**Hand-over note: coffee kiosk operator**

The customer runs unattended coffee kiosks and needs a small collaborative robot arm with an electric cup gripper. It takes a filled cup from the coffee machine, sets it on a pickup pad, and empties any cup that nobody collects. They expect to take 500 a year.

**The work**
- Paper cup: 350 ml, 104 mm high, rim 90 mm, wall 84 mm across just under the rim.
- Cup centre up to 600 mm from the middle of the arm's foot, with the cup's bottom anywhere from 10 to 250 mm above the counter.
- Spout, pads and drain tray face different ways. The cup must arrive level and from a set direction at each.
- Spout to pad, a quarter turn apart, in 3 s. Set down within 1 mm, let go within 1 s.
- About 40 cups an hour, twelve hours a day.
- Payload 3 kg at the tool flange, gripper included, because they will fit other tools later.

**Where it goes**
- Existing counter holes: four M6 on a 110 mm circle, with two 6 mm dowels on the same circle, midway between screws.
- Tool flange to ISO 9409-1-50-4-M6.
- Their cabinet supplies 48 V, 600 W, a CAN bus and a separate stop line.
- Steam, milk and daily wiping: IP54, with nothing that snags a cloth.
- Under 17 kg, so that one fitter can lift it into place.

**People**
- There is no fence. It must meet ISO/TS 15066 for contact with customers.
- If power fails, neither the arm nor a full cup may drop.

**Money and repairs**
- This is a middle-priced product. The operator pays for its own repairs, and a closed kiosk earns nothing. Its technicians want to change a failed joint or circuit board at the kiosk with hand tools, within an hour, from a small stock of spares.

**Design reasoning**

**1. What the cup asks of the arm**

Three coordinates, a level cup and a set heading make six conditions, so the arm has six axes. A SCARA with a lifting column has four. It would need another axis to tip a cup, and a column with 240 mm of stroke standing on the counter.

The gripper holds the cup under its rim, so the tool axis runs 93 mm above the cup's bottom. With the cup at 250 mm, the tool axis is at 343 mm and the wrist pitch axis, 98 mm higher, at 441 mm. That is 301 mm above a shoulder at 140 mm.

- Links of 270 and 256 mm then reach √(526² − 301²) = 431 mm outward. With the 103.5 mm side offset this is 444 mm, and the tool adds 89 + 172 mm: 705 mm in all.
- Two links of 200 mm would give only 544 mm.

The forearm passes beside the upper arm, with 26 mm between the tubes. The elbow bends 158° either way from straight.

**2. Two joint sizes**

The base, shoulder and elbow use a Ø96 module, and the three wrist axes a Ø75 module. One size throughout would simplify spares, but each large module weighs about 1.2 kg more. Three of them near 0.55 m would add 3.6 × 9.81 × 0.55 = 19 N m at the shoulder. Two spare modules therefore cover all six axes.

Each module is a T: the output is at one end of the barrel, a cap at the other, and a side stub takes the neighbouring link.

**3. Torque, axis by axis**

The worst pose is stretched level with 3 kg at the flange. The flange lies up to √(98² + 89²) = 132 mm from the wrist pitch axis.

| Axis | Needed | Rated / peak |
|---|---|---|
| Base | about 2 N m for a quarter turn in 3 s: 3 kg m² (estimated) × 0.7 rad/s² | 40 / 80 |
| Shoulder | 50 to 52 N m, estimated | 52 / 100 |
| Elbow | about 24 N m, estimated | 40 / 80 |
| Wrist, each | under 7 N m | 10 / 28 |

- **Gears.** Strain wave units of 101:1 have no backlash to speak of and leave a hollow centre. Size 20 is Ø90. Scaled up, size 25 would be about Ø112 and would thicken all three large joints. I keep size 20, which leaves the shoulder without margin; that stays open (section 9).
- **Motors.** At 65 % gear efficiency, 52 N m needs 52 / (101 × 0.65) = 0.79 N m. The large frameless motor gives 1.25 N m. At its rated 10 N m a wrist needs 0.15 N m and has 0.25 N m. At 180°/s the motors turn at 3,030 rpm.
- **Brakes.** Spring-applied brakes sit on the motor shafts: 1 × 101 = 101 N m at a large joint and 30 N m at a small one.
- **Output bearings.** Crossed rollers in the gear unit carry the tilting load. Their moment rating must be confirmed with the supplier.
- **Tubes.** The upper arm's waist is Ø88.6 with a 2.7 mm wall. At 100 N m it sees 100,000 / 15,200 = 6.6 MPa. The forearm's sees 9 MPa at 80 N m.

**4. One seam, used ten times**

Each seam is a spigot, 10 mm deep in a socket, held by radial countersunk M3 screws: twelve large or eight small. At 100 N m each large screw carries 100,000 / (43 × 12) = 194 N in twist, and up to twice that in bending. A 3 mm dowel sets the angle. End flanges with bolts would stand outside the arm and catch cloths.

A rubber band covers the screws. Its greased lip closes the 2.5 mm gap against water and fingertips.

**5. Wires inside, plugs within reach**

An outside hose would snag, and slip rings are needless for one turn each way. Two power wires and four bus wires run through a tube in each joint, with a free bore of 13.4 or 9.4 mm. They are single and snake slightly, so that they can twist.

Each joint has its own drive board under the cap. The housing's opening slants by 20° or 26°. It clears the stub on one side and uncovers the plugs under the board on the other. A square cut above the large stub would lie at 47.5 mm, over the board at 43 mm, and hide them.

Absolute encoders read both motor and output. At 19 bits, one step is 0.01 mm at 0.8 m.

**6. A gripper that the cup can leave**

Two fingers wrap the cup for 120° each, and its rim rests on them. Closed, their tips are 48 mm apart, so the cup can't slip forward. Sliding jaws would need 18 mm of travel each, on guides exposed to milk. Swinging jaws turn by only 13°, which a silicone boot can follow, and open the tips to 96 mm.

An M5 spindle moves a pusher whose cross pin swings both jaws. Its lead angle is about 3°, less than the friction angle of about 6° (friction 0.1), so the grip holds without power. Full travel is 2.7 mm, or 3.4 turns: 0.5 s at 400 rpm. The jaws run on hardened pins in food-grade grease.

**7. Making it at 500 a year**

- **Housings, base, elbow piece:** A356, gravity die cast, then machined and painted. Sand cores form the housings' and elbow's passages. Pressure die casting wouldn't accept those cores, and milling from solid would waste most of the block.
- **Caps and gripper cover:** injection moulded PC-ABS. There are 1,500 caps of each size a year.
- **Arm tubes, front and rear plates, cable tubes, encoder carriers, tool ring, gripper body:** turned 6061, milled where needed. Output flanges are 7075.
- **Motor shafts:** 42CrMo4, hardened and ground for the seals.
- **Jaws, fingers, pusher:** milled 303 stainless, bent 301 strip, turned phosphor bronze.
- **Seals:** moulded bands and boot, die-cut gaskets.
- **Bought:** gears, motors, brakes, encoders, bearings, connectors and the gripper's gear motor.

**8. Building and repairing it**

1. Bond the stator into its housing; fit the rear plate and wave washer.
2. On the bench, bond the magnets to the shaft and press on bearings, front plate and gear. Slide this cartridge in from the output end.
3. Fit the output flange with its cable tube, then brake, encoder carrier and rings from the cap end.
4. Join the arm from the base outward, threading the leads at each seam.
5. Tie the leads, fit the boards, set the encoders, close the caps.
6. Fit the gripper, then plug in its lead.

To change a joint's board, remove the cap, pillars, ties and plugs. To change a joint, also open its two seams.

**9. Check against the brief**

- **Cup:** met; the fingers' bows have its 42 mm radius.
- **Reach and height:** met, 705 mm at the highest cup position, where 600 is asked, and more at the lowest.
- **Level cup:** met by six axes.
- **Set heading:** met only in part. With the tool axis below the wrist, at 600 mm and the highest cup position, the tool must point within about 42° of straight outward, or the wrist would have to stand beyond its 444 mm. Nearer in, it is freer. Question to the buyer: does a station at that distance and height need a wider angle, and could it stand nearer?
- **Emptying a cup:** to be tested. Upside down, only friction holds it: about 2 × 13 × (0.3 − 0.11) = 5 N, as the wall's taper of 0.11 pushes it out, against 3.5 N for a full cup.
- **Quarter turn in 3 s:** the joints can do it, with 2 of the base's 40 N m and a peak of 60°/s out of 180; spilling is to be tested.
- **1 mm placing:** to be tested.
- **Release:** met, 0.5 s of the 1 s allowed.
- **3 kg payload:** to be tested. The shoulder has no margin. If the arm weighs 15 kg, the target is missed at full stretch, because the shoulder then needs more than its rated 52 N m. A 3 kg load centred beyond the flange would exceed it too. The controller must therefore limit the reach by the load's mass and centre, to keep the shoulder within 52 N m; what reach that leaves is to be worked out from the weighed arm. Question to the buyer: how far out will later tools carry 3 kg? If that is farther, the shoulder needs the size 25 gear. Gripper and full cup weigh only about 1.1 kg.
- **Power failure:** met for a still arm, by brakes (101 N m against 52, 30 against 7) and self-locking spindle. Stopping distance is to be tested.
- **Counter, flange and cabinet interfaces:** flange and cabinet met, by the ISO 9409-1-50-4-M6 pattern and contacts for 48 V, CAN and stop line. The foot has its four screw and two dowel holes on 110 mm, but the dowel holes still need a fit and a position tolerance. The controller must slow moves that would exceed 12.5 A.
- **IP54:** to be tested.
- **No snagging:** missed. The gripper's plug and short outside lead, and the connector at the foot, stand out and can catch a cloth. Before release, a smooth cowl must cover each; the model has neither yet. Whether the gripper's clears the wrist has to be worked out, and so has the room that the foot's needs for the plug and bend of the cabinet's cable.
- **ISO/TS 15066:** to be tested. Contact is sensed from motor current, which is coarser than torque sensors. The fingers' square 2 mm steel tips must be rounded first, and the force on a hand caught in the 26 mm between the tubes measured.
- **Mass:** 13.7 kg estimated; it may come to about 15 kg. Met either way, under 17 kg; to be weighed.
- **Daily duty and one-hour repair:** to be tested.
- **Price:** not costed.

The rotating joints have no hard stops. If the turn count is lost, the wires can be overtwisted. A short between them could start a fire, so each drive board must keep its joint's brake shut and its motor off when the count is missing or in doubt, until a technician has checked the wires and set the count anew.

design.py (build123d, millimetres) builds the pieces and their assembly, and ends with product, the parts list, where each made piece names the folder of its shop programs. Its other words: bodies: what moves as one, the first standing still; joins: how the copies of a body hold; joints: a tree, each at 0 in the pose drawn; stops: copies that meet at the end of a range; loops: pins that close a linkage; couples: gears, screws, belts and cables; cables: drawn only; order: each copy with the way it comes from, and how far; show: about six seconds of the product at work; stands: false if it is held, hung or bolted down; mounted: what a wall, door or bench holds; bends: pressed aside as the other moves; yearly: how many are made in a year; spec: the ratings, loads, sizes and flows of such a product; drives: what moves each axis; tools: tool points with their payload; tolerances: datums, sizes and fits that matter, by piece. Part 1 of 4:

FILE: design.py
"""Six-axis coffee barista arm, 3 kg payload, with its electric cup gripper."""
import functools
import math
from collections import defaultdict
from dataclasses import dataclass

from build123d import *


# ---------------------------------------------------------------- axes and pose
SHOULDER_HEIGHT = 140  # counter to J2
UPPER_ARM = 270  # J2 to J3
FOREARM = 256  # J3 to J4
WRIST_OFFSET = 103.5  # plane of J1 to J5
FLANGE_AT = 89  # J5 to the tool flange, along J6
UPPER_LEAN = 1.5  # upper arm, from upright
ELBOW_BEND = 102  # forearm, from straight
WRIST_YAW = 1.5  # tool, out of the arm's plane
BASE_TURN = 13  # the foot on the counter
TURN_RANGE, ELBOW_RANGE, JOINT_SPEED = 360, 158, 180
RATIO = 101  # flexspline held, circular spline driving

# ---------------------------------------------------------------- screws and fits
PITCH = {2: 0.4, 2.5: 0.45, 3: 0.5, 4: 0.7, 5: 0.8, 6: 1}
CLEAR = {2.5: 2.9, 3: 3.4, 4: 4.5, 6: 6.6}
CAP_HEAD = {2.5: 4.5, 3: 5.5, 6: 10}  # ISO 4762
BUTTON_HEAD = {3: (5.7, 1.65), 4: (7.6, 2.2)}  # ISO 7380
SUNK_HEAD = 6.72  # ISO 10642 M3
COUNTERBORE = 6  # for an M3 head
DRILL_PAST = 1.5  # core hole beyond a blind thread
LEAD_IN = 0.5
EDGE_BREAK = 0.5  # on cut edges that a hand meets
PLAY = 0.02  # off the radius of a spigot
PRESS = 0.02  # on the radius of what is pressed in
BOND = 0.025  # glue line
BEARING_PLAY, BEARING_GRIP, BEARING_PRESS = 0.012, 0.008, 0.004  # on the radius of a ball bearing's bonded seat, of its tight seat and of its journal
LOCATE = 0.015  # on the radius of the pilots that centre the motor shaft in the gear: a transition fit without play
COAXIAL = 0.02  # position of the bearings' seats and of the rear plate's; each is cut in one set-up with its register
LENGTH_BAND, CLOSE_BAND, SLOT_BAND = 0.05, 0.03, 0.02  # plus or minus, on the faces that set a gap, a lip's travel or a running fit

# ---------------------------------------------------------------- the seam between two links
SEAM_GAP = 2.5  # the band's lip works in it
SOCKET_DEPTH = 10
SPIGOT = SEAM_GAP + SOCKET_DEPTH
BAND_SEAT, BAND_THICK, TOOL_BAND_THICK, BAND_GROOVE = 9, 1.4, 2.4, 0.3
HEEL_THICK, HEEL_WIDE, LIP_THICK, LIP_SLANT, LIP_TRAVEL = 0.8, 2.8, 0.8, 40, 0.7  # the next link's face bends the lip back by its travel
SEAM_SCREW_AT, SEAM_SCREW_SUNK, SEAM_SCREW = 4.3, 0.2, 8  # from the socket's mouth; under the band; length
SPIGOT_WALL, CAST_ROUND, BAND_STRETCH = 5, 2, 0.012
KEY, KEY_LONG, KEY_PROUD, KEY_AT = 3, 6, 2, 2.5  # a dowel in each spigot clocks the seam; it stands this far from the socket's mouth
KEY_SEAT, KEY_SEAT_DEEP, KEY_SLOT, KEY_SLOT_DEEP = 2.98, 5, 3.02, 4.5

# ---------------------------------------------------------------- inside a joint
SPLINE_PROUD = 3.5  # circular spline beyond the housing's face
FLANGE_PILOT, FLANGE_RELIEF, FLANGE_GRIP = 3, 1, 4
BRIM, CUP_WALL, ROLLER = 3, 0.6, 2.5  # flexspline and crossed rollers
GEAR_PILOT, GEAR_ROOM = 1.8, 0.1  # the front plate's pilot in the brim alone centres the gear unit; the housing stands clear of it
GEAR_CORD, GEAR_GROOVE_WIDE, GEAR_GROOVE_DEEP = 1, 1.3, 0.75  # the O-rings in the gear unit's two faces
FRONT_PLATE, REAR_PLATE, REAR_PILOT, REAR_FLOOR, REAR_SINK = 3.5, 7, 2, 2, 3.4
SEAL_GAP, SEAL_LIP, SEAL_PRESS = 0.5, 1, 0.1  # to the front bearing or the flange; the shoulder that the seal stops on; its rubber's oversize
AIR_GAP, MAGNET_PROUD, COIL_ROOM, SLOTS, POLES = 0.6, 2, 1, 18, 20
WAVE_HIGH, WAVE_PRESS, BALL_TRACK = 1.4, 0.4, 1
ROTOR_COLLAR, ROTOR_LAND = 1.5, 4  # the magnet ring is bonded on two lands
BRAKE_LENGTH, BRAKE_FLANGE, BRAKE_DISC, BRAKE_SCREWS = 12, 2, 3, 3
BRAKE_RIM, BRAKE_RIM_HIGH = 1.2, 1  # a rim of the rear plate centres the brake, and one of the encoder carrier laps over it
ENCODER_GAP, MOTOR_RING, OUTPUT_RING, OUTPUT_HUB, READER, CARRIER_WEB, READER_NOTCH = 0.5, 3, 1.5, 3.5, 1.5, 1.5, 4
SHIM, SHIM_WIDE = 0.5, 3  # under the motor encoder's ring; each joint gets the thickness that brings the ring's face 3.5 +-0.03 over the brake's back
SET_SCREW, SET_SCREW_LONG = 2, 3
TUBE_HEAD, TUBE_STEP, TUBE_BEARING_WIDE = 1.5, 0.25, 4
LINER_WALL, LINER_PROUD = 0.3, 0.5  # keeps the wires off the cable tube's bore and edges
LEAD_SLOT = 7  # in the rear plate, for the motor's leads
PILLAR_AF, PILLAR_STUD, PILLAR_HOLE, LOWER_PILLAR, UPPER_PILLAR = 5.5, 6, 6, 25, 8
BOARD, BOARD_HOLE, BOARD_ROOM = 1.6, 3.2, 17  # thickness; screw holes; underside to the cap's top

# ---------------------------------------------------------------- caps
CAP_WALL, CAP_DRAFT, CAP_CROWN = 2, 1.5, 1
BEAD_PROUD, BEAD_HIGH, BEAD_ROUND = 2, 3, 1.5
NOTCH_WIDE, NOTCH_DEEP, NOTCH_DRAFT, NOTCH_ROUND = 6.4, 5.4, 2, 0.4
GASKET, GASKET_SQUEEZED = 2, 1.35  # self-adhesive closed-cell EPDM foam


@dataclass(frozen=True)
class Series:
    """A family of board connectors."""
    name: str
    pitch: float
    ends: float  # the header's width beyond its outer pins
    drill: float  # none where it is surface mounted
    amps: float
    poles: tuple = (1, 2)  # the pins of plus and minus; an XT30 has them marked on its housing


XT30, VH = Series("Amass XT30", 5, 5.3, 1.9, 15, poles=(2, 1)), Series("JST VH", 3.96, 3.9, 1.7, 10)
NANO_FIT, CLIK_MATE = Series("Molex Nano-Fit", 2.5, 3.5, 1.2, 8), Series("Molex CLIK-Mate", 1.5, 5.9, 0, 2)  # their plugs pass the small cable tube


@dataclass(frozen=True)
class Header:
    """A board header with its keyed plug. Its origin is the middle of the pin row, and its front looks along -y. The two are one piece"""
    name: str
    series: Series
    pins: int
    back: float
    front: float
    high: float
    plug: float  # how far the plug stands out
    side: bool = False  # the plug comes from the front, not from above
    pegs: tuple = ()  # one in front of each pin: how far, and its hole
    plus: int = 1  # the way along x to a power header's plus pin

    wide = property(lambda h: (h.pins - 1) * h.series.pitch + h.series.ends)
    mouth = property(lambda h: Plane((0, -h.front, h.high / 2), x_dir=(1, 0, 0), z_dir=(0, -1, 0)) if h.side else Plane((0, (h.back - h.front) / 2, h.high), x_dir=(1, 0, 0), z_dir=(0, 0, 1)))
    outlet = property(lambda h: h.mouth.offset(h.plug))


CLIK_SIDE, CLIK_TOP, NANO_TOP = (1, 7.9, 5.8, 2.5, True), (0, 7, 8.5, 2.5), (1.8, 4.6, 9, 6.5)
LARGE_POWER, LARGE_POWER_UP = Header("Large power header", XT30, 2, 1, 13.1, 5.2, 8, side=True), Header("Large upright power header", XT30, 2, 2.6, 2.6, 10.7, 5.8)
SMALL_POWER, SMALL_POWER_UP = Header("Small power header", NANO_FIT, 2, 0.4, 10.4, 6.4, 5.5, side=True, pegs=(7.2, 1.7)), Header("Upright power header", NANO_FIT, 2, *NANO_TOP, plus=-1)
LARGE_MOTOR, SMALL_MOTOR = Header("Large motor header", VH, 3, 3.7, 4.8, 9.4, 7.1), Header("Small motor header", NANO_FIT, 3, *NANO_TOP)
BUS, BUTTON, OUTLET = (Header(f"{name} header", CLIK_MATE, pins, *CLIK_SIDE) for name, pins in (("Bus", 4), ("Button", 6), ("Outlet", 5)))  # no plug fits another's header
BUS_UP, BRAKE, ENCODER = (Header(f"{name} header", CLIK_MATE, pins, *CLIK_TOP) for name, pins in (("Upright bus", 4), ("Brake", 2), ("Encoder", 6)))
HEADERS = LARGE_POWER, LARGE_POWER_UP, LARGE_MOTOR, SMALL_POWER, SMALL_POWER_UP, SMALL_MOTOR, BUS, BUS_UP, BRAKE, BUTTON, OUTLET, ENCODER


@dataclass(frozen=True)
class Joint:
    """One size of joint module. Its origin is where the stub's axis (+x) crosses the joint's (z); the cap is up."""
    name: str
    radius: float  # barrel
    nose: float  # origin to the output face
    top: float  # origin to the cap's top
    stub: float  # origin to the stub's mouth
    seam: float  # height of the slanted opening on the axis
    slant: float
    blend: float  # between stub and barrel
    cap_round: float
    screws: int  # on each circle of the output
    pillars: int  # these take the cap's screws
    pillar_r: float
    pillar_start: float
    gear_size: int
    gear_r: float
    gear_length: float
    gear_bolt_r: float
    gear_screw: float
    gear_pilot_r: float  # the H7 bore in the flexspline's brim
    race_r: float
    spline_r: float
    spline_wide: float
    spline_bolt_r: float
    stator_r: float
    stack: float
    overhang: float  # end windings
    rim: float  # bare rim of the stack
    gap_r: float
    rotor_r: float  # bore of the magnet ring
    bearing: int
    journal_r: float
    bearing_r: float
    bearing_wide: float
    seal_r: float
    seal_wide: float
    track_r: float  # of the second seal, on the shaft's nose
    nose_seal_r: float
    wave_bore_r: float
    wave_thick: float
    wave_free: float  # the wave washer's free height
    spline_ring: float  # bores of the gear unit's O-rings
    brim_ring: float
    shaft_bore_r: float
    tube_r: float
    tube_bore_r: float
    tube_bearing: int
    tube_bearing_r: float
    brake_r: float
    brake_bolt_r: float
    board_r: float

    neck_r = property(lambda j: j.radius - 0.5)
    band_r = property(lambda j: j.radius - 1.5)
    band_bore_r = property(lambda j: j.band_r * (1 - BAND_STRETCH))
    socket_r = property(lambda j: j.radius - 5)
    throat_r = property(lambda j: j.radius - 7.5)
    spigot_r = property(lambda j: j.socket_r - PLAY)
    teeth_r = property(lambda j: j.gear_size * 1.27)  # the size is the pitch circle in tenths of an inch
    coil_room_r = property(lambda j: j.stator_r - j.rim / 2)
    nose_r = property(lambda j: j.journal_r - 0.5)
    front_seat_r = property(lambda j: j.bearing_r - BEARING_GRIP)
    shoulder_r = property(lambda j: j.journal_r + 1.4)
    plate_r = property(lambda j: j.gear_r - 0.5)
    rear_bolt_r = property(lambda j: j.gear_r - 5)
    board_hole_r = property(lambda j: j.tube_r + 1)
    tube_seat_r = property(lambda j: j.tube_r + TUBE_STEP)
    flat_r = property(lambda j: j.track_r + 0.1)  # the shaft's flats; the wave generator passes over the seal's track
    carrier_bore_r = property(lambda j: j.brake_bolt_r - 2.5)
    carrier_boss_r = property(lambda j: j.tube_bearing_r + 1.5)
    encoder_r = property(lambda j: j.brake_bolt_r - 5)
    shaft_bearing_size = property(lambda j: (j.journal_r, j.bearing_r, j.bearing_wide))
    tube_bearing_size = property(lambda j: (j.tube_r, j.tube_bearing_r, TUBE_BEARING_WIDE))
    spline_z = property(lambda j: -j.nose - SPLINE_PROUD)
    brim_z = property(lambda j: j.spline_z + j.gear_length)
    seat_z = property(lambda j: j.brim_z + FRONT_PLATE)
    stack_z = property(lambda j: j.seat_z + COIL_ROOM + j.overhang)
    board_z = property(lambda j: j.top - BOARD_ROOM)
    deck_z = property(lambda j: j.board_z - LOWER_PILLAR)  # back of the rear plate
    shelf_z = property(lambda j: j.deck_z - REAR_PLATE)
    rear_bearing_z = property(lambda j: j.deck_z - REAR_FLOOR - WAVE_HIGH - j.bearing_wide)
    carrier_z = property(lambda j: j.deck_z + BRAKE_LENGTH)
    motor_ring_z = property(lambda j: j.carrier_z + SHIM)
    reader_z = property(lambda j: j.motor_ring_z + MOTOR_RING + ENCODER_GAP)
    web_z = property(lambda j: j.reader_z + READER + CARRIER_WEB)  # back of the encoder carrier, and the output's reader
    output_ring_z = property(lambda j: j.web_z + READER)  # its hub stands on the inner ring of the tube's bearing
    tube_bearing_z = property(lambda j: j.output_ring_z - TUBE_BEARING_WIDE)
    tube_end_z = property(lambda j: j.output_ring_z + OUTPUT_HUB)
    nose_seal_z = property(lambda j: j.spline_z - FLANGE_RELIEF - j.seal_wide)
    flange_z = property(lambda j: -j.nose - SPIGOT)
    gear_thread = property(lambda j: j.gear_screw - (j.gear_length - j.spline_wide - 1) - FRONT_PLATE + 1)
    rear_start = property(lambda j: j.pillar_start + 90 / j.pillars)
    opening = property(lambda j: Plane((0, 0, j.seam), x_dir=(cos(j.slant), 0, sin(j.slant)), z_dir=(-sin(j.slant), 0, cos(j.slant))))
    mouth = property(lambda j: Plane((j.stub, 0, 0), x_dir=(0, 0, 1), z_dir=(1, 0, 0)))


LARGE = Joint("Large", radius=48, nose=49.5, top=60, stub=64, seam=31, slant=20, blend=7, cap_round=5, screws=12, pillars=4, pillar_r=41, pillar_start=45,
              gear_size=20, gear_r=45, gear_length=28.5, gear_bolt_r=42, gear_screw=30, gear_pilot_r=35, race_r=36.5, spline_r=35, spline_wide=7.5, spline_bolt_r=31,
              stator_r=35, stack=18, overhang=5, rim=2, gap_r=25.5, rotor_r=20, bearing=6805, journal_r=12.5, bearing_r=18.5, bearing_wide=7,
              seal_r=16, seal_wide=4, track_r=11, nose_seal_r=14, wave_bore_r=15.5, wave_thick=0.7, wave_free=3, spline_ring=54, brim_ring=75,
              shaft_bore_r=9.5, tube_r=8.5, tube_bore_r=7, tube_bearing=6703, tube_bearing_r=11.5, brake_r=31.5, brake_bolt_r=28, board_r=44.2)
SMALL = Joint("Small", radius=37.5, nose=40.5, top=53, stub=55, seam=22.5, slant=26, blend=8, cap_round=4, screws=8, pillars=3, pillar_r=30.5, pillar_start=0,
              gear_size=14, gear_r=35, gear_length=23.5, gear_bolt_r=32, gear_screw=25, gear_pilot_r=24, race_r=27, spline_r=25, spline_wide=6, spline_bolt_r=22,
              stator_r=25, stack=8, overhang=4, rim=1.6, gap_r=17.5, rotor_r=13, bearing=6803, journal_r=8.5, bearing_r=13, bearing_wide=5,
              seal_r=11.5, seal_wide=3, track_r=7.5, nose_seal_r=10.5, wave_bore_r=10.7, wave_thick=0.5, wave_free=2.4, spline_ring=37.5, brim_ring=56,
              shaft_bore_r=6.5, tube_r=6, tube_bore_r=5, tube_bearing=6701, tube_bearing_r=9, brake_r=24, brake_bolt_r=21, board_r=34)
REAR_THREAD = 7.5

# ---------------------------------------------------------------- sockets and cables
# A socket is (header, radius, angle, turn of its front from outward, under the board). Those under a drive board stand where the slanted opening lies 16 or more below it.
SOCKETS = {LARGE: {"tube power": (LARGE_POWER, 38.5, 270, 180, False), "tube bus": (BUS, 28, 90, 180, False), "stub power": (LARGE_POWER_UP, 37.5, 247, 0, True), "stub bus": (BUS_UP, 34, 105, 0, True),
                   "motor": (LARGE_MOTOR, 37.5, 180, 0, True), "brake": (BRAKE, 34, 206, 0, True), "encoder": (ENCODER, 34, 154, 0, True)},
           SMALL: {"tube power": (SMALL_POWER, 30.5, 270, 180, False), "tube bus": (BUS, 26, 90, 180, False), "stub power": (SMALL_POWER_UP, 28, 256, 0, True), "stub bus": (BUS_UP, 25.6, 98, 0, True),
                   "motor": (SMALL_MOTOR, 28, 180, 0, True), "brake": (BRAKE, 25.6, 210, 0, True), "encoder": (ENCODER, 25.6, 149, 0, True)}}
TOOL_SOCKETS = {"tube power": (SMALL_POWER, 25.8, 270, 180, True), "tube bus": (BUS, 24.5, 90, 180, True), "button": (BUTTON, 14, 320, 0, True), "outlet": (OUTLET, 14, 170, 0, True)}
POWER_WIRE, PHASE_WIRE = {LARGE: 2, SMALL: 1.6}, {LARGE: 1.8, SMALL: 1.4}  # diameters of fine-stranded FEP wire; the power wires are of 1.5 and 0.6 mm2
BUS_WIRE, BUS_BUNDLE = 1, 2  # four loose FEP wires of 0.2 mm2 in strands of 0.05, and their width two abreast
THIN_CABLE, CABLE_BEND = 1.2, 3.15  # diameter; radius in diameters
WIRES = {"power": {"red": (1, 0), "black": (-1, 0)}, "bus": {"yellow": (1, 1), "green": (1, -1), "grey": (-1, -1), "white": (-1, 1)}}  # where each lies in its lead, in radii
CABLE_APART, CABLE_WAVE = {LARGE: 2.5, SMALL: 1.9}, 1.7  # each lead from the tube's axis; how far it snakes to each side there, which is its slack
SIDES = {"power": -1, "bus": 1}  # of the joint's x axis
TIE_WIDE, TIE_THICK, TIE_EYE, TIE_HIGH, TIE_HOLE, TIE_FROM_PLUG = 2.5, 0.8, (4.2, 2.6), 4.3, 2.8, {"power": 2, "bus": 2.6}
TIE_REACH = PILLAR_AF / math.sqrt(3) + TIE_THICK + TIE_EYE[0] / 2  # from a pillar's axis to the lead that is tied to it
LEAD_HIGH = {(LARGE, "power"): 3.1, (LARGE, "bus"): 3.1, (SMALL, "power"): 2.1, (SMALL, "bus"): 5.5}  # of the tie, over the rear plate
ROUND_BRAKE, STUB_DROP = {LARGE: (37, (88, 70)), SMALL: (29.5, (72, 44))}, {LARGE: 50, SMALL: 40.3}  # radius and angles of a lead's corners; where it drops to the stub's axis
READER_LEAD_ASIDE = 8.5  # each of the two, from the middle of the encoder's socket
FITTING_WAYS = {"button": [(13, 42), (12, 320)], "outlet": [(22.5, 128), (19, 170)]}  # radius and angle of their leads' corners, past the tool board's pillars

# ---------------------------------------------------------------- base
BASE_R, BASE_RIM, BASE_DRAFT = 64, 25, 1.5
BASE_HIGH = SHOULDER_HEIGHT - LARGE.nose - SEAM_GAP
FLARE_MIDDLE, FLARE_TOP = (52.5, 39), (48.3, 59)
BASE_BOLT_R, BASE_RECESS, BASE_FOOT, BASE_DOWEL, BASE_DOWEL_DEEP = 55, 11, 14, 6, 8  # four M6 and two dowels on 110
BASE_HOLLOW = [(43, 0), (LARGE.throat_r, BASE_HIGH - SOCKET_DEPTH)]
LID_SEAT_R, LID_SEAT_DEEP, LID_R, LID_THICK, LID_SCREW_R, LID_THREAD = 50.5, 5.5, 50.2, 2, 46.5, 8  # the cover under the foot
LID_GASKET, LID_GASKET_SQUEEZED = 1.5, 1.25
INLET_Z, INLET_SEAT, INLET_SPOT, INLET_THREAD, INLET_LONG = 36, 48.5, 23, 16, 28  # M16 x 1 connector; its seat lies 0.9 or more under the cast skin all round
INLET_FLANGE, INLET_CORD, INLET_GROOVE_WIDE, INLET_GROOVE_DEEP = 22, 1.5, 2, 1.15  # the O-ring under the connector's flange
INLET_PIN, INLET_PIN_LONG, INLET_PIN_R, INLET_CUP = 1.25, 5, 3, 6  # one contact on the axis and six round it, in the nose's cup
CLIP_AT, CLIP_BORE, CLIP_WIDE, CLIP_THICK, CLIP_GAP, CLIP_BEND, CLIP_HOLE, CLIP_REACH, CLIP_END = 28, 5, 10, 1.2, 0.2, 1, 4.4, 10.5, 15.5  # P-clip behind the connector
CLIP_LAY = {"power": -0.7, "bus": 1.3}  # each lead from the clip's axis; a wrap of silicone tape fills the clip
RIB_THICK, RIB_BOSS, RIB_STEP, RIB_TOP, CLIP_THREAD = 4, 9, 3, BASE_HIGH - SOCKET_DEPTH - 1, 9  # carries the clip

# ---------------------------------------------------------------- links
SHOULDER_OFFSET = LARGE.stub + SEAM_GAP + LARGE.nose
FOREARM_OFFSET = WRIST_OFFSET - (SMALL.nose + SEAM_GAP + SMALL.stub)
ELBOW_SIDE = SHOULDER_OFFSET - FOREARM_OFFSET - LARGE.nose - SEAM_GAP  # the elbow piece's large mouth to the forearm's axis
ELBOW_REACH, ELBOW_ROOT_R, ELBOW_BLEND, ELBOW_WALL = 66, 42, 8, 4
UPPER_LENGTH = UPPER_ARM - 2 * (LARGE.stub + SEAM_GAP)
FORE_LENGTH = FOREARM - ELBOW_REACH - SMALL.stub - 2 * SEAM_GAP
UPPER_WAIST_R, FORE_WAIST_R, TUBE_LAND = 44.3, 34.2, 4
TUBE_WALL, TUBE_RAMP = 2.7, 10

# ---------------------------------------------------------------- tool ring; heights run from J5 along J6
RING_AT = SMALL.nose + SEAM_GAP
RING_STEP, RING_FLOOR, TOOL_THREAD = 8, 12, 8.5
FLANGE_R, FLANGE_BOLT_R, FLANGE_PILOT_R, FLANGE_PILOT_DEEP, FLANGE_PIN, FLANGE_PIN_DEEP = 31.5, 25, 15.75, 6, 6, 6  # ISO 9409-1-50-4-M6
FITTINGS_AT, FITTING_SEAT = 70, 35.8
BUTTON_ANGLE, BUTTON_THREAD, BUTTON_R, BUTTON_LONG = 42, 12, 7.5, 12
LIGHT_RING = (5, 1.8), (5, -1), (5.5, -1), (5.5, -2), (3.5, -2), (3.5, 1.8)
LAMP_ANGLE, LAMP = 0, 2.5
OUTLET_ANGLE, OUTLET_THREAD, OUTLET_R, OUTLET_PROUD, OUTLET_LONG, PLUG_LONG = 128, 10, 6, 3, 9, 26  # M8 socket
RATING_ANGLE, RATING_ARC, RATING_WIDE, RATING_THICK = -90, 62, 17, 0.5  # the plate on the ring's underside
TOOL_PILLAR, TOOL_PILLAR_R, TOOL_BOARD_R = 14, 19.5, 28

# ---------------------------------------------------------------- gripper; heights run from the tool flange
COLLAR_R, COLLAR_LONG, NOSE_R, NOSE_START, COVER_LONG, COVER_WALL, COVER_DRAFT = 34, 26, 27, 34, 112, 2.5, 1
FLAT_START, FLAT_END_Y, COVER_SCREW_AT = 40, 18.5, 89
FLAT_SLOPE = math.degrees(math.atan2(NOSE_R - FLAT_END_Y, COVER_LONG - FLAT_START))
FOOT_R, FOOT_THICK, FOOT_PILOT, WAIST_R, HEAD_R, HEAD_START, HEAD_RAMP = 31.2, 9, 5, 14.5, 19.5, 84, 12
O_RING_BORE, O_RING_CORD, GROOVE_R, GROOVE_WIDE, GROOVE_AT = 29, 1.5, 14.6, 2, -2.5  # seals the pilot
COVER_THREAD, COVER_THREAD_PAST, PIN_ROOM = 4.3, 0.8, 6.5
BODY_LONG = COVER_LONG - COVER_WALL - GASKET_SQUEEZED  # the rim of the jaws' boot lies between body and cover
MOTOR_R, MOTOR_LONG, MOTOR_AT, MOTOR_BOSS_R, MOTOR_BOSS, MOTOR_BOLT_R = 11, 62, 78, 6, 2, 8.5
MOTOR_ROOM_R, MOTOR_BOSS_ROOM, MOTOR_SCREW_GRIP, MOTOR_SCREW_ROOM, SPINDLE, SPINDLE_LONG = 11.5, 2.5, 3, 5, 5, 12
PUSHER, PUSHER_AT, PUSHER_LONG, PUSHER_THREAD = 8, 82, 21, 10
PIVOT_X, PIVOT_AT, PIVOT, PIVOT_LONG, PIVOT_SEAT, PIVOT_HOLE = 10, 99, 4, 28, 3.98, 4.03  # the pusher's cross pin lies between the two pivots
BOSS_R, FORK_TIP, FORK_THICK, FORK_SLOT, FORK_ROUND, NECK_IN, NECK_OUT, NECK_ROUND = 4.5, 3.5, 4.8, 4.1, 2, 7.2, 6, 5
POCKET_HALF, POCKET_FLOOR, POCKET_ROUND, JAW_PLAY, CHEEK_SLOT = 17, 93.5, 2.5, 0.1, 4.3  # the cheeks only keep the cross pin from turning
POST_IN, POST_OUT, POST_HALF, POST_END = 4, 10, 9, 124.5
WINDOW_R, WINDOW_HALF, WINDOW_ROUND = 18.3, 13.8, 4
BOOT_RIM, BOOT_HALF, BOOT_WALL, BOOT_CLEAR, BOOT_FLARE, BOOT_TOP = 1.7, 15.5, 0.6, 0.2, 1.2, COVER_LONG - 0.8
CUFF_AT, CUFF_LONG, CUFF_WALL, CUFF_GRIP, CUFF_ROOM, CUFF_ROOM_DEEP = 106.3, 1.6, 1.2, 0.2, (28, 22), 3  # the boot's cuffs on the posts, and their recess in the body
JAW_SHUT, JAW_OPEN = -2.5, 13  # from the cup's wall: 3 into it, and the fingers' tips 96 apart
PUSH_SHUT, PUSH_OPEN = (PIVOT_X * math.tan(math.radians(angle)) for angle in (JAW_SHUT, JAW_OPEN))
GRIP_SHUT, GRIP_OPEN = (360 * push / PITCH[SPINDLE] for push in (PUSH_SHUT, PUSH_OPEN))  # turn of the spindle
FINGER_SCREW_AT, FINGER_PINS, FINGER_PIN, PIN_SEAT = 118.5, [(-6, -3.5), (6, 3.5)], 2, 2.02
FINGER_HOLES = [(side * y, z) for y, z in FINGER_PINS for side in (1, -1)]  # two take the pins, two stay empty
FINGER_THICK, FINGER_HALF, ROOT_HALF, ROOT_START, ROOT_LONG, FINGER_BEND, FINGER_BEND_R, FINGER_WRAP = 2, 8, 9.5, 112.5, 11, 65, 8, 120
LEAD, BUSH, BUSH_LONG, BUSH_PRESS = 3.5, 6, 8, 0.2  # the gripper's lead and its bush
LEAD_LOOP = (81, OUTLET_ANGLE, FITTINGS_AT), (77, 164, 92), (57, 180, FLANGE_AT + FOOT_THICK / 2)  # radius, angle and height from J5 of its corners
CUP_AT, CUP_RIM_R, CUP_TOP_R, CUP_FOOT_R, CUP_HIGH, CUP_BEAD, CUP_CARD, CUP_CLEAR = 172, 45, 42, 31, 104, 3, 0.5, 70

UP = (Align.CENTER, Align.CENTER, Align.MIN)
DOWN = (Align.CENTER, Align.CENTER, Align.MAX)
SUBTRACT = Mode.SUBTRACT


# ================================================================ sketches and patterns
def sin(angle):
    return math.sin(math.radians(angle))


def cos(angle):
    return math.cos(math.radians(angle))


def tan(angle):
    return math.tan(math.radians(angle))


def at(r, angle, z=0):
    return Vector(r * cos(angle), r * sin(angle), z)


def polar(r, count, start=0):
    """Points evenly spaced on a circle."""
    return [(r * cos(start + 360 * k / count), r * sin(start + 360 * k / count)) for k in range(count)]


def radial(r, angle, z):
    """A plane that looks outward, at a radius, an angle and a height."""
    return Plane((r * cos(angle), r * sin(angle), z), x_dir=(0, 0, 1), z_dir=(cos(angle), sin(angle), 0))


def section(*corners):
    """The half section of a round piece through corners (r, z); a third number chamfers that corner."""
    points = []
    for k, corner in enumerate(corners):
        here = Vector(corner[:2])
        if len(corner) == 2:
            points.append(here)
        else:
            points += [here + (Vector(corners[n % len(corners)][:2]) - here).normalized() * corner[2] for n in (k - 1, k + 1)]
    with BuildSketch(Plane.XZ) as sketch:
        with BuildLine():
            Polyline(*points, close=True)
        make_face()
    return sketch.sketch


def ring_section(inner, outer, low, high, edge=0):
    return section((inner, low), (outer, low, edge) if edge else (outer, low), (outer, high, edge) if edge else (outer, high), (inner, high))


def blind_thread(depth, d=3, past=DRILL_PAST, point=118):
    """What a blind tapped hole takes out, from z = 0 down: the thread and its core hole."""
    core, end = (d - PITCH[d]) / 2, depth + past
    with BuildPart() as hole:
        revolve(section((0, 0), (d / 2, 0), (d / 2, -depth), (core, -depth), (core, -end), (0, -end - core / tan(point / 2))), Axis.Z)
    return hole.part


def seam_angles(j):
    return [360 * (k + 0.5) / j.screws for k in range(j.screws)]


def seam_screw_planes(j):
    """The heads of a seam's screws, seen from the socket's mouth, which looks up."""
    return [radial(j.band_r - SEAM_SCREW_SUNK, angle, -SEAM_SCREW_AT) for angle in seam_angles(j)]


def spigot_hole_planes(j, z):
    return [radial(j.spigot_r, angle, z) for angle in seam_angles(j)]


@functools.cache
def socket(j):
    """What a socket takes out below its mouth at z = 0: the bore, the band's seat, the key's slot and the countersunk holes."""
    with BuildPart() as cuts:
        revolve(section((0, 0), (j.socket_r + LEAD_IN, 0), (j.socket_r, -LEAD_IN), (j.socket_r, -SOCKET_DEPTH), (0, -SOCKET_DEPTH)), Axis.Z)
        revolve(ring_section(j.band_r, j.radius + 2, -BAND_SEAT, 0), Axis.Z)
        Box(j.radius, KEY_SLOT, KEY_SLOT_DEEP, align=(Align.MIN, Align.CENTER, Align.MAX))
        hole, head = CLEAR[3] / 2, SUNK_HEAD / 2
        for plane in seam_screw_planes(j):
            revolve(plane * section((0, 0.5), (head + 0.5, 0.5), (hole, hole - head), (hole, -5), (0, -5)), Axis(plane.origin, plane.z_dir))
    return cuts.part


def blend_edges(part):
    """The edges where two round bodies run into each other."""
    return part.edges().filter_by(lambda edge: edge.geom_type not in (GeomType.LINE, GeomType.CIRCLE))


# ================================================================ castings
@functools.cache
def housing_skin(j, stock=0):
    """Barrel and stub, blended and cut off at the output face and the slanted opening; stock lies on all three ends."""
    with BuildPart() as skin:
        Cylinder(j.radius, 3 * j.top, rotation=(0, 0, 180))
        with BuildSketch(Plane.YZ.rotated((90, 0, 0))):
            Circle(j.neck_r)
        extrude(amount=j.stub + stock)
        fillet(blend_edges(skin), j.blend)
        split(bisect_by=Plane.XY.offset(-j.nose - stock), keep=Keep.TOP)
        split(bisect_by=j.opening.offset(stock), keep=Keep.BOTTOM)
    return skin.part


def stub_room(j):
    """The cored room in the stub. It opens into the cap's room above the shelf, which is the cables' way."""
    with BuildPart() as room:
        with BuildSketch(Plane.YZ.rotated((90, 0, 0))):
            Circle(j.throat_r)
        throat = extrude(amount=j.stub + SOCKET_DEPTH)
        Cylinder(j.radius - 1, 3 * j.top, rotation=(0, 0, 180), mode=SUBTRACT)
        fillet(blend_edges(room), CAST_ROUND)
        split(throat, Plane.XY.offset(j.shelf_z), Keep.TOP, mode=Mode.ADD)
    return room.part


def housing_bore(j):
    """The gear unit's room, the seats of front plate, stator and rear plate, and the room under the cap."""
    room, stator, shoulder = j.gear_r + GEAR_ROOM, j.stator_r + BOND, j.stack_z + j.stack
    return section((0, -j.nose), (room + LEAD_IN, -j.nose), (room, LEAD_IN - j.nose), (room, j.brim_z), (j.gear_r, j.brim_z), (j.gear_r, j.seat_z), (stator, j.seat_z, LEAD_IN), (stator, shoulder),
                   (j.coil_room_r, shoulder), (j.coil_room_r, j.shelf_z), (j.gear_r, j.shelf_z), (j.gear_r, j.top), (0, j.top))


def housing(j):
    with BuildPart() as part:
        add(housing_skin(j))
        add(stub_room(j), mode=SUBTRACT)
        revolve(housing_bore(j), Axis.Z, mode=SUBTRACT)
        with Locations(j.mouth):
            add(socket(j), mode=SUBTRACT)
        with Locations(Plane((0, 0, j.seat_z), x_dir=(1, 0, 0), z_dir=(0, 0, -1))):
            with PolarLocations(j.gear_bolt_r, j.screws):
                add(blind_thread(j.gear_thread), mode=SUBTRACT)
        with Locations((0, 0, j.shelf_z)):
            with PolarLocations(j.rear_bolt_r, j.pillars, j.rear_start):
                add(blind_thread(REAR_THREAD), mode=SUBTRACT)
    return part.part


def make_large_housing():
    return housing(LARGE)


def make_small_housing():
    return housing(SMALL)


def base_section():
    rim = (BASE_R - BASE_RIM * tan(BASE_DRAFT), BASE_RIM)
    with BuildSketch(Plane.XZ) as sketch:
        with BuildLine():
            Polyline(FLARE_TOP, (LARGE.neck_r, BASE_HIGH), (LARGE.throat_r, BASE_HIGH), *BASE_HOLLOW[::-1], (BASE_R, 0), rim)
            ThreePointArc(rim, FLARE_MIDDLE, FLARE_TOP)
        make_face()
        fillet(sketch.vertices().sort_by_distance(rim)[0], 4)
    return sketch.sketch


BASE_MOUTH = Plane.XY.offset(BASE_HIGH)
LID_SEAT = Plane((0, 0, LID_SEAT_DEEP), x_dir=(1, 0, 0), z_dir=(0, 0, -1))
LID_SCREWS = polar(LID_SCREW_R, 6)
INLET = radial(INLET_SEAT, 0, INLET_Z)
CLIP_SEAT = Plane((CLIP_AT, CLIP_REACH, INLET_Z + CLIP_BORE / 2 + CLIP_THICK), x_dir=(0, 1, 0), z_dir=(0, 0, -1))  # at the clip's screw


def clip_rib():
    """A boss that hangs down in the base's hollow, on a web from the wall"""
    x, y, z = CLIP_SEAT.origin
    r, axis = math.hypot(x, y), Plane((x, y, z), x_dir=(x, y, 0), z_dir=(0, 0, 1))
    with BuildPart() as rib:
        with BuildSketch(axis):
            Circle(RIB_BOSS / 2)
        extrude(amount=RIB_TOP - z, taper=-BASE_DRAFT)
        with BuildSketch(axis.offset(RIB_STEP)):
            Rectangle(LARGE.socket_r - r, RIB_THICK, align=(Align.MIN, Align.CENTER))
        extrude(amount=RIB_TOP - z - RIB_STEP, taper=-BASE_DRAFT)
        fillet(rib.edges(Select.NEW).filter_by_position(Axis.Z, z, RIB_TOP - 1), CAST_ROUND)
    return rib.part


def cast_base():
    with BuildPart() as part:
        revolve(base_section(), Axis.Z)
        add(clip_rib())
        fillet(part.edges(Select.NEW).filter_by_position(Axis.Z, 0, RIB_TOP - 1), CAST_ROUND)
    return part.part


def make_base():
    with BuildPart() as part:
        add(cast_base())
        chamfer(part.edges().group_by(Axis.Z)[0].sort_by(SortBy.LENGTH)[-1], EDGE_BREAK)
        with Locations(CLIP_SEAT):
            add(blind_thread(CLIP_THREAD, 4), mode=SUBTRACT)
        with Locations(BASE_MOUTH):
            add(socket(LARGE), mode=SUBTRACT)
        with PolarLocations(BASE_BOLT_R, 4, 45):
            Cylinder(CLEAR[6] / 2, BASE_FOOT, align=UP, mode=SUBTRACT)
            with Locations((0, 0, BASE_FOOT)):
                Cylinder(BASE_RECESS / 2, BASE_HIGH, align=UP, mode=SUBTRACT)
        with PolarLocations(BASE_BOLT_R, 2, 90):
            Cylinder(BASE_DOWEL / 2, BASE_DOWEL_DEEP, align=UP, mode=SUBTRACT)
        Cylinder(LID_SEAT_R, LID_SEAT_DEEP, align=UP, mode=SUBTRACT)
        with Locations(LID_SEAT):
            with Locations(*LID_SCREWS):
                add(blind_thread(LID_THREAD, point=140), mode=SUBTRACT)
        with Locations(INLET):
            Cylinder(INLET_SPOT / 2, INLET_LONG, align=UP, mode=SUBTRACT)
            Cylinder(INLET_THREAD / 2, INLET_THREAD, align=DOWN, mode=SUBTRACT)
    return part.part


def make_base_cover():
    with BuildPart() as part:
        Cylinder(LID_R, LID_THICK, align=UP)
        with Locations(*LID_SCREWS):
            Hole(CLEAR[3] / 2)
    return part.part


def make_base_gasket():
    with BuildPart() as part:
        revolve(ring_section(BASE_HOLLOW[0][0], LID_R, 0, LID_GASKET), Axis.Z)
        with Locations(*LID_SCREWS):
            Hole(CLEAR[3] / 2)
    return part.part


ELBOW_MOUTH = Plane.XY.offset(ELBOW_SIDE)
FOREARM_MOUTH = Plane((ELBOW_REACH, 0, 0), x_dir=(0, 0, 1), z_dir=(1, 0, 0))


@functools.cache
def elbow_body(barrel_r, root_r, end_r, stock):
    """A domed barrel along z with a cone along x."""
    with BuildPart() as body:
        with BuildSketch(Plane.XZ.rotated((0, 0, 180))):
            with BuildLine():
                Polyline((0, -barrel_r), (0, ELBOW_SIDE + stock), (barrel_r, ELBOW_SIDE + stock), (barrel_r, 0))
                RadiusArc((barrel_r, 0), (0, -barrel_r), barrel_r)
            make_face()
        revolve(axis=Axis.Z)
        with BuildSketch(Plane.XZ):
            Polygon((0, 0), (ELBOW_REACH + stock, 0), (ELBOW_REACH + stock, end_r), (0, root_r), align=None)
        revolve(axis=Axis.X)
        fillet(blend_edges(body), ELBOW_BLEND)
    return body.part


def elbow_skin(stock=0):
    return elbow_body(LARGE.neck_r, ELBOW_ROOT_R, SMALL.neck_r - 0.5, stock)


def elbow_room():
    """The cored room, which narrows to a throat under each socket."""
    inner, throat_z, throat_x = LARGE.neck_r - ELBOW_WALL, ELBOW_SIDE - SOCKET_DEPTH - ELBOW_WALL, ELBOW_REACH - SOCKET_DEPTH - ELBOW_WALL
    with BuildPart() as room:
        with BuildSketch(Plane.XZ.rotated((0, 0, 180))):
            with BuildLine():
                Polyline((0, -inner), (0, ELBOW_SIDE + SOCKET_DEPTH), (LARGE.throat_r, ELBOW_SIDE + SOCKET_DEPTH), (LARGE.throat_r, throat_z), (inner, throat_z - 6), (inner, 0))
                RadiusArc((inner, 0), (0, -inner), inner)
            make_face()
        revolve(axis=Axis.Z)
        with BuildSketch(Plane.XZ):
            Polygon((0, 0), (ELBOW_REACH + SOCKET_DEPTH, 0), (ELBOW_REACH + SOCKET_DEPTH, SMALL.throat_r), (throat_x, SMALL.throat_r), (0, ELBOW_ROOT_R - 1), align=None)
        revolve(axis=Axis.X)
    return room.part


def make_elbow_piece():
    with BuildPart() as part:
        add(elbow_skin())
        add(elbow_room(), mode=SUBTRACT)
        for j, mouth in ((LARGE, ELBOW_MOUTH), (SMALL, FOREARM_MOUTH)):
            with Locations(mouth):
                add(socket(j), mode=SUBTRACT)
    return part.part


# ================================================================ arm tubes
def tube_section(j, length, waist_r):
    """A waisted tube about z = 0 with a spigot at each end."""
    half, end, bore, hollow = length / 2, length / 2 + SPIGOT, j.socket_r - SPIGOT_WALL, waist_r - TUBE_WALL
    side = [(j.neck_r, half - TUBE_LAND), (j.neck_r, half - EDGE_BREAK), (j.neck_r - EDGE_BREAK, half), (j.spigot_r, half), (j.spigot_r, end - LEAD_IN), (j.spigot_r - LEAD_IN, end),
            (bore + LEAD_IN, end), (bore, end - LEAD_IN), (bore, half - 1), (hollow, half - 1 - TUBE_RAMP)]
    with BuildSketch(Plane.XZ) as sketch:
        with BuildLine():
            Polyline(*side, *[(r, -z) for r, z in side[::-1]])
            ThreePointArc(side[0], (waist_r, 0), (side[0][0], -side[0][1]))
        make_face()
    return sketch.sketch


def tube_hole_planes(j, length):
    return [plane for way in (-1, 1) for plane in spigot_hole_planes(j, way * (length / 2 + SEAM_GAP + SEAM_SCREW_AT))]


def tube_key_planes(j, length):
    """The wrist's housing looks the other way than the elbow's, so the forearm's far key lies opposite."""
    z = length / 2 + SEAM_GAP + KEY_AT
    return radial(j.spigot_r, 0, -z), radial(j.spigot_r, 0 if j is LARGE else 180, z)


def tube(j, length, waist_r):
    with BuildPart() as part:
        revolve(tube_section(j, length, waist_r), Axis.Z)
        with Locations(*tube_hole_planes(j, length)):
            Cylinder(3 / 2, SPIGOT_WALL + 1, align=DOWN, mode=SUBTRACT)
        with Locations(*tube_key_planes(j, length)):
            Cylinder(KEY_SEAT / 2, SPIGOT_WALL + 1, align=DOWN, mode=SUBTRACT)
    return part.part


def make_upper_arm():
    return tube(LARGE, UPPER_LENGTH, UPPER_WAIST_R)


def make_forearm():
    return tube(SMALL, FORE_LENGTH, FORE_WAIST_R)


# ================================================================ caps, gaskets and bands
def cap_rim(j):
    return j.opening.offset(GASKET_SQUEEZED)


def cap_body(j, wall=0):
    """The crowned, drafted pot that the cap is cut from; with a wall, the room in it."""
    low, high = j.seam - j.radius * tan(j.slant) - 5, j.top - wall
    foot, edge = j.radius - wall + 0.2, j.radius - wall + 0.2 - (high - low) * tan(CAP_DRAFT)
    with BuildPart() as body:
        with BuildSketch(Plane.XZ) as sketch:
            with BuildLine():
                Polyline((0, high + CAP_CROWN), (0, low), (foot, low), (edge, high))
                TangentArc((0, high + CAP_CROWN), (edge, high), tangent=(1, 0))
            make_face()
            fillet(sketch.vertices().sort_by_distance((edge, high))[0], j.cap_round - wall)
        revolve(axis=Axis.Z)
    return body.part


def slanted_outline(j, r):
    """A circle about the joint's axis as the slanted opening cuts it."""
    with BuildSketch() as sketch:
        Ellipse(r / cos(j.slant), r)
    return sketch.sketch


def cap_pockets(j, wide, low, floor_round=0):
    """Round-ended prisms from each screw out through the cap's edge, from the height low upward."""
    with BuildPart() as pockets:
        with BuildSketch(Plane.XY.offset(low)):
            with PolarLocations(j.pillar_r + wide, j.pillars, j.pillar_start):
                SlotCenterToCenter(2 * wide, wide)
        extrude(amount=j.top + CAP_CROWN + 1 - low, taper=-NOTCH_DRAFT)
        if floor_round:
            fillet(pockets.edges().group_by(Axis.Z)[0], floor_round)
    return pockets.part


def cap_room(j):
    """The inside of the cap, less the bosses that sit on the pillars."""
    with BuildPart() as room:
        add(cap_body(j, CAP_WALL))
        add(cap_pockets(j, NOTCH_WIDE + 1.5 * CAP_WALL, j.board_z + BOARD + UPPER_PILLAR), mode=SUBTRACT)
        fillet(room.edges(Select.NEW), CAP_WALL / 4)
    return room.part


def cap_skin(j):
    """The cap's outside, with the bead on its slanted rim and a notch for each screw's head."""
    with BuildPart() as skin:
        extrude(cap_rim(j) * slanted_outline(j, j.radius + BEAD_PROUD), BEAD_HIGH, dir=(0, 0, 1))
        fillet(skin.faces().sort_by(Axis.Z)[-1].edges(), BEAD_ROUND)
        add(cap_body(j))
        split(bisect_by=cap_rim(j), keep=Keep.TOP)
        add(cap_pockets(j, NOTCH_WIDE, j.top - NOTCH_DEEP, NOTCH_ROUND), mode=SUBTRACT)
    return skin.part


def cap(j):
    with BuildPart() as part:
        add(cap_skin(j))
        add(cap_room(j), mode=SUBTRACT)
        with Locations((0, 0, j.top)):
            with PolarLocations(j.pillar_r, j.pillars, j.pillar_start):
                Hole(CLEAR[3] / 2, NOTCH_DEEP + 4)
    return part.part


def make_large_cap():
    return cap(LARGE)


def make_small_cap():
    return cap(SMALL)


def gasket_radii(j):
    return j.gear_r + 0.2, j.radius + 1


def gasket(j):
    inner, outer = gasket_radii(j)
    with BuildPart() as part:
        extrude(slanted_outline(j, outer), GASKET)
        extrude(slanted_outline(j, inner), GASKET, mode=SUBTRACT)
    return part.part


def make_large_cap_gasket():
    return gasket(LARGE)


def make_small_cap_gasket():
    return gasket(SMALL)


def lip_corners(j):
    """The lip's end, its sealing edge, and its root at the heel's inner end, as (r, z)."""
    root, high = j.band_bore_r - HEEL_WIDE, SEAM_GAP + LIP_TRAVEL
    edge = root + (high - HEEL_THICK) / tan(LIP_SLANT)
    return (edge + LIP_THICK * sin(LIP_SLANT), high - LIP_THICK * cos(LIP_SLANT)), (edge, high), (root, HEEL_THICK)


def band_section(j, thick):
    """As moulded, in 50 Shore A, from the socket's mouth at z = 0. Stretched over the screws, all of it moves out to the seat. Its heel lies on the mouth, and from there a thin lip
    slants outward, like a V-ring's, to the next link's face. The lip bends, and presses with about 5 N; the room behind it holds food-grade silicone grease."""
    bore, outer, heel, middle = j.band_bore_r, j.band_bore_r + thick, j.band_bore_r - HEEL_WIDE, (HEEL_THICK - BAND_SEAT) / 2
    return section((bore, -BAND_SEAT), (outer, -BAND_SEAT, 0.4), (outer, middle - 2 * BAND_GROOVE), (outer - BAND_GROOVE, middle), (outer, middle + 2 * BAND_GROOVE),
                   (outer, HEEL_THICK, 0.4), (heel + LIP_THICK / sin(LIP_SLANT), HEEL_THICK, 0.2), *lip_corners(j), (heel, 0), (bore, 0))


def band(j, thick=BAND_THICK):
    with BuildPart() as part:
        revolve(band_section(j, thick), Axis.Z)
    return part.part


def make_large_band():
    return band(LARGE)


def make_small_band():
    return band(SMALL)


def make_tool_band():
    return band(SMALL, TOOL_BAND_THICK)


# ================================================================ turned pieces of a joint
FLANGE_THICK = SPIGOT - SPLINE_PROUD  # under the circular spline
FLANGE_THREAD = 6.5

def flange_section(j):
    """The spigot's end is at z = 0; the circular spline sits in the pilot on top, and the nose seal in the pocket."""
    rim, floor, pocket = FLANGE_THICK + FLANGE_PILOT, FLANGE_THICK - FLANGE_RELIEF, j.nose_seal_z - j.flange_z
    return section((j.tube_seat_r, 0, 0.3), (j.spigot_r, 0, LEAD_IN), (j.spigot_r, rim, LEAD_IN), (j.spline_r, rim, LEAD_IN), (j.spline_r, FLANGE_THICK), (j.teeth_r + 0.7, FLANGE_THICK),
                   (j.teeth_r + 0.7, floor), (j.nose_seal_r, floor, 0.3), (j.nose_seal_r, pocket), (j.tube_seat_r, pocket))


def flange_key_plane(j):
    return radial(j.spigot_r, 0, SOCKET_DEPTH - KEY_AT)


def output_flange(j):
    with BuildPart() as part:
        revolve(flange_section(j), Axis.Z)
        with PolarLocations(j.spline_bolt_r, j.screws):
            Cylinder(CLEAR[3] / 2, FLANGE_THICK, align=UP, mode=SUBTRACT)
            Cylinder(COUNTERBORE / 2, FLANGE_THICK - FLANGE_GRIP, align=UP, mode=SUBTRACT)
        with Locations(*spigot_hole_planes(j, SOCKET_DEPTH - SEAM_SCREW_AT)):
            add(blind_thread(FLANGE_THREAD), mode=SUBTRACT)
        with Locations(flange_key_plane(j)):
            Cylinder(KEY_SEAT / 2, KEY_SEAT_DEEP, align=DOWN, mode=SUBTRACT)
    return part.part


def make_large_output_flange():
    return output_flange(LARGE)


def make_small_output_flange():
    return output_flange(SMALL)


def front_plate_section(j):
    """The face on the housing's seat is at z = 0. The rim fits the housing and the pilot the flexspline's brim; the hub reaches down into the flexspline with bearing and seal."""
    hub, lip, outer, pilot = j.teeth_r - 2.3, -j.bearing_wide - SEAL_GAP - j.seal_wide, j.gear_r + LOCATE, j.gear_pilot_r + LOCATE
    back, end, pass_r = -FRONT_PLATE - GEAR_PILOT, lip - SEAL_LIP, j.journal_r + 2
    return section((j.front_seat_r, 0, 0.3), (outer, 0, LEAD_IN), (outer, -FRONT_PLATE, 0.3), (pilot, -FRONT_PLATE), (pilot, back, 0.3), (hub, back), (hub, end, LEAD_IN), (pass_r, end), (pass_r, lip),
                   (j.seal_r, lip), (j.seal_r, -j.bearing_wide, 0.3), (j.front_seat_r, -j.bearing_wide))


def front_plate(j):
    with BuildPart() as part:
        revolve(front_plate_section(j), Axis.Z)
        with PolarLocations(j.gear_bolt_r, j.screws):
            Hole(CLEAR[3] / 2, FRONT_PLATE)
    return part.part


def make_large_front_plate():
    return front_plate(LARGE)


def make_small_front_plate():
    return front_plate(SMALL)


def rear_plate_section(j):
    """The face on the shelf is at z = 0; the bearing slides in the pocket before its wave washer, and the brake lies inside the rim on the back."""
    pilot, floor, rim = j.coil_room_r + LOCATE, REAR_PLATE - REAR_FLOOR, REAR_PLATE + BRAKE_RIM_HIGH
    return section((j.bearing_r, -REAR_PILOT, 0.3), (pilot, -REAR_PILOT, LEAD_IN), (pilot, 0), (j.plate_r, 0, 0.3), (j.plate_r, REAR_PLATE, 0.3),
                   (j.brake_r + BRAKE_RIM, REAR_PLATE), (j.brake_r + BRAKE_RIM, rim, 0.2), (j.brake_r + PLAY, rim, 0.3), (j.brake_r + PLAY, REAR_PLATE),
                   (j.journal_r + 1, REAR_PLATE, 0.3), (j.journal_r + 1, floor), (j.bearing_r, floor))


def lead_slot_r(j):
    """Centre of the round end of the slot that the motor's leads come through."""
    return j.stator_r - j.rim - 1


def rear_plate(j):
    with BuildPart() as part:
        revolve(rear_plate_section(j), Axis.Z)
        with Locations((0, 0, REAR_PLATE)):
            with PolarLocations(j.rear_bolt_r, j.pillars, j.rear_start):
                CounterBoreHole(CLEAR[3] / 2, COUNTERBORE / 2, REAR_SINK)
            with Locations(*polar(j.pillar_r, j.pillars, j.pillar_start), *polar(j.brake_bolt_r, BRAKE_SCREWS)):
                Hole(3 / 2)
        with BuildSketch(Plane.XY.offset(-REAR_PILOT)):
            SlotCenterPoint((-j.plate_r, 0), (-lead_slot_r(j), 0), LEAD_SLOT)
        extrude(amount=REAR_PILOT + REAR_PLATE + BRAKE_RIM_HIGH, mode=SUBTRACT)
    return part.part


def make_large_rear_plate():
    return rear_plate(LARGE)


def make_small_rear_plate():
    return rear_plate(SMALL)


def shaft_flats(j):
    """From, to and distance from the axis: one flat drives the wave generator, the other the brake's hub and the encoder's ring."""
    return (j.spline_z, j.spline_z + j.spline_wide, j.flat_r), (j.deck_z + BRAKE_FLANGE, j.motor_ring_z + MOTOR_RING, j.flat_r - PLAY)


def rotor_waist(j):
    """From and to, between the magnet ring's two lands."""
    return j.stack_z - MAGNET_PROUD + ROTOR_LAND, j.stack_z + j.stack + MAGNET_PROUD - ROTOR_LAND


def shaft_section(j, stock=0):
    """In the joint's own heights: seal track, nose, seal and bearing journal, magnet seat with its collar, rear journal, tail. Stock lies on what is ground."""
    (nose_start, nose_end, _), (tail_start, end, _) = shaft_flats(j)
    track, nose, journal, seat, tail = j.track_r + stock, j.nose_r + PRESS + stock, j.journal_r + BEARING_PRESS + stock, j.rotor_r - BOND, j.nose_r - PLAY
    start, low, high = j.nose_seal_z + SEAL_GAP, j.stack_z - MAGNET_PROUD, j.stack_z + j.stack + MAGNET_PROUD
    return section((j.shaft_bore_r, start), (track, start, 0.4 + stock), (track, nose_start), (nose, nose_start, 0.3 + stock), (nose, nose_end), (journal, nose_end, 0.25 + stock), (journal, j.seat_z),
                   (j.shoulder_r, j.seat_z), (j.shoulder_r, low), (seat, low, LEAD_IN), (seat, high), (j.rotor_r + 2, high), (j.rotor_r + 2, high + ROTOR_COLLAR), (j.shoulder_r, high + ROTOR_COLLAR),
                   (j.shoulder_r, j.rear_bearing_z), (journal, j.rear_bearing_z), (journal, tail_start, 0.3 + stock), (tail, tail_start), (tail, end, 0.3), (j.shaft_bore_r, end))


def motor_shaft(j):
    with BuildPart() as part:
        revolve(shaft_section(j), Axis.Z)
        revolve(ring_section(j.shoulder_r, j.rotor_r, *rotor_waist(j)), Axis.Z, mode=SUBTRACT)
        for low, high, flat in shaft_flats(j):
            with Locations((flat, 0, low)):
                Box(j.nose_r, 2 * j.nose_r, high - low, align=(Align.MIN, Align.CENTER, Align.MIN), mode=SUBTRACT)
    return part.part


def make_large_motor_shaft():
    return motor_shaft(LARGE)


def make_small_motor_shaft():
    return motor_shaft(SMALL)


def cable_tube_section(j):
    """The head's shoulder is at z = 0; the far end runs in a ball bearing and carries the output encoder's ring."""
    end, seat, shank = j.tube_end_z - j.flange_z, j.nose_seal_z - j.flange_z, j.tube_r + BEARING_PRESS
    return section((j.tube_bore_r, -TUBE_HEAD, LEAD_IN), (j.tube_r + 1.5, -TUBE_HEAD, 0.3), (j.tube_r + 1.5, 0), (j.tube_seat_r + PRESS, 0), (j.tube_seat_r + PRESS, seat), (shank, seat + 0.5),
                   (shank, end, 0.3), (j.tube_bore_r, end, 0.3))


def cable_tube(j):
    with BuildPart() as part:
        revolve(cable_tube_section(j), Axis.Z)
    return part.part


def make_large_cable_tube():
    return cable_tube(LARGE)


def make_small_cable_tube():
    return cable_tube(SMALL)


def carrier_section(j, pocket=True):
    """It stands on the brake at z = 0. A reader lies on each face of its web, round the boss that holds the tube's bearing."""
    outer, pilot, lip = j.brake_r + BRAKE_RIM, j.brake_r + PLAY, j.tube_bearing_r - 0.7
    under, back, floor, top = (z - j.carrier_z for z in (j.reader_z, j.web_z, j.tube_bearing_z, j.output_ring_z))
    sunk = [(j.carrier_boss_r, under), (j.carrier_boss_r, under + READER), (j.carrier_bore_r, under + READER)] if pocket else [(j.carrier_bore_r, under)]
    return section((lip, under), *sunk, (j.carrier_bore_r, 0), (pilot, 0), (pilot, -BRAKE_RIM_HIGH, 0.3), (outer, -BRAKE_RIM_HIGH, 0.2), (outer, back, 0.3),
                   (j.carrier_boss_r, back), (j.carrier_boss_r, top, 0.3), (j.tube_bearing_r + BEARING_PLAY, top, 0.3), (j.tube_bearing_r + BEARING_PLAY, floor), (lip, floor))


def reader_lead_angles(j):
    """Of the motor's reader, whose lead comes through a notch, and of the output's."""
    header, r, angle, *_ = SOCKETS[j]["encoder"]
    aside = round(math.degrees(READER_LEAD_ASIDE / (r + header.front / 2)))
    return angle + aside, angle - aside


def encoder_carrier(j):
    with BuildPart() as part:
        revolve(carrier_section(j), Axis.Z)
        with PolarLocations(j.brake_bolt_r, BRAKE_SCREWS):
            Hole(CLEAR[3] / 2)
        with Locations((0, 0, j.reader_z + READER - j.carrier_z)):
            with PolarLocations(j.brake_bolt_r + 1, 1, reader_lead_angles(j)[0]):
                Box(10, READER_NOTCH, BRAKE_LENGTH, align=DOWN, mode=SUBTRACT)
    return part.part


def make_large_encoder_carrier():
    return encoder_carrier(LARGE)


def make_small_encoder_carrier():
    return encoder_carrier(SMALL)


# ================================================================ circuit boards
def header_seat(r, angle, turn, under):
    """Where a header stands on its board."""
    up, back = Vector(0, 0, -1 if under else 1), Vector(-cos(angle + turn), -sin(angle + turn), 0)
    return Plane((r * cos(angle), r * sin(angle), 0 if under else BOARD), x_dir=back.cross(up), z_dir=up)


def tie_seats(sockets):
    """Where each lead that twists in the cable tube is tied to the board, in front of its plug."""
    return [header_seat(*place).location * Pos(0, -header.front - header.plug - ahead) for kind, ahead in TIE_FROM_PLUG.items() for header, *place in [sockets[f"tube {kind}"]]]


def tie_holes(sockets):
    return [tuple((seat * Pos(side * (TIE_EYE[0] + TIE_THICK) / 2, 0)).position)[:2] for seat in tie_seats(sockets) for side in (-1, 1)]


def round_board(radius, hole_r, screws, sockets):
    with BuildPart() as part:
        with BuildSketch():
            Circle(radius)
            if hole_r:
                Circle(hole_r, mode=SUBTRACT)
            with Locations(*screws):
                Circle(BOARD_HOLE / 2, mode=SUBTRACT)
            with Locations(*tie_holes(sockets)):
                Circle(TIE_HOLE / 2, mode=SUBTRACT)
            for header, r, angle, turn, _ in (place for place in sockets.values() if place[0].series.drill):
                with Locations(Location(at(r, angle), angle + turn)):
                    for ahead, hole in filter(None, [(0, header.series.drill), header.pegs]):
                        with Locations((ahead, 0)), GridLocations(0, header.series.pitch, 1, header.pins):
                            Circle(hole / 2, mode=SUBTRACT)
        extrude(amount=BOARD)
    return part.part


def drive_board(j):
    return round_board(j.board_r, j.board_hole_r, polar(j.pillar_r, j.pillars, j.pillar_start), SOCKETS[j])
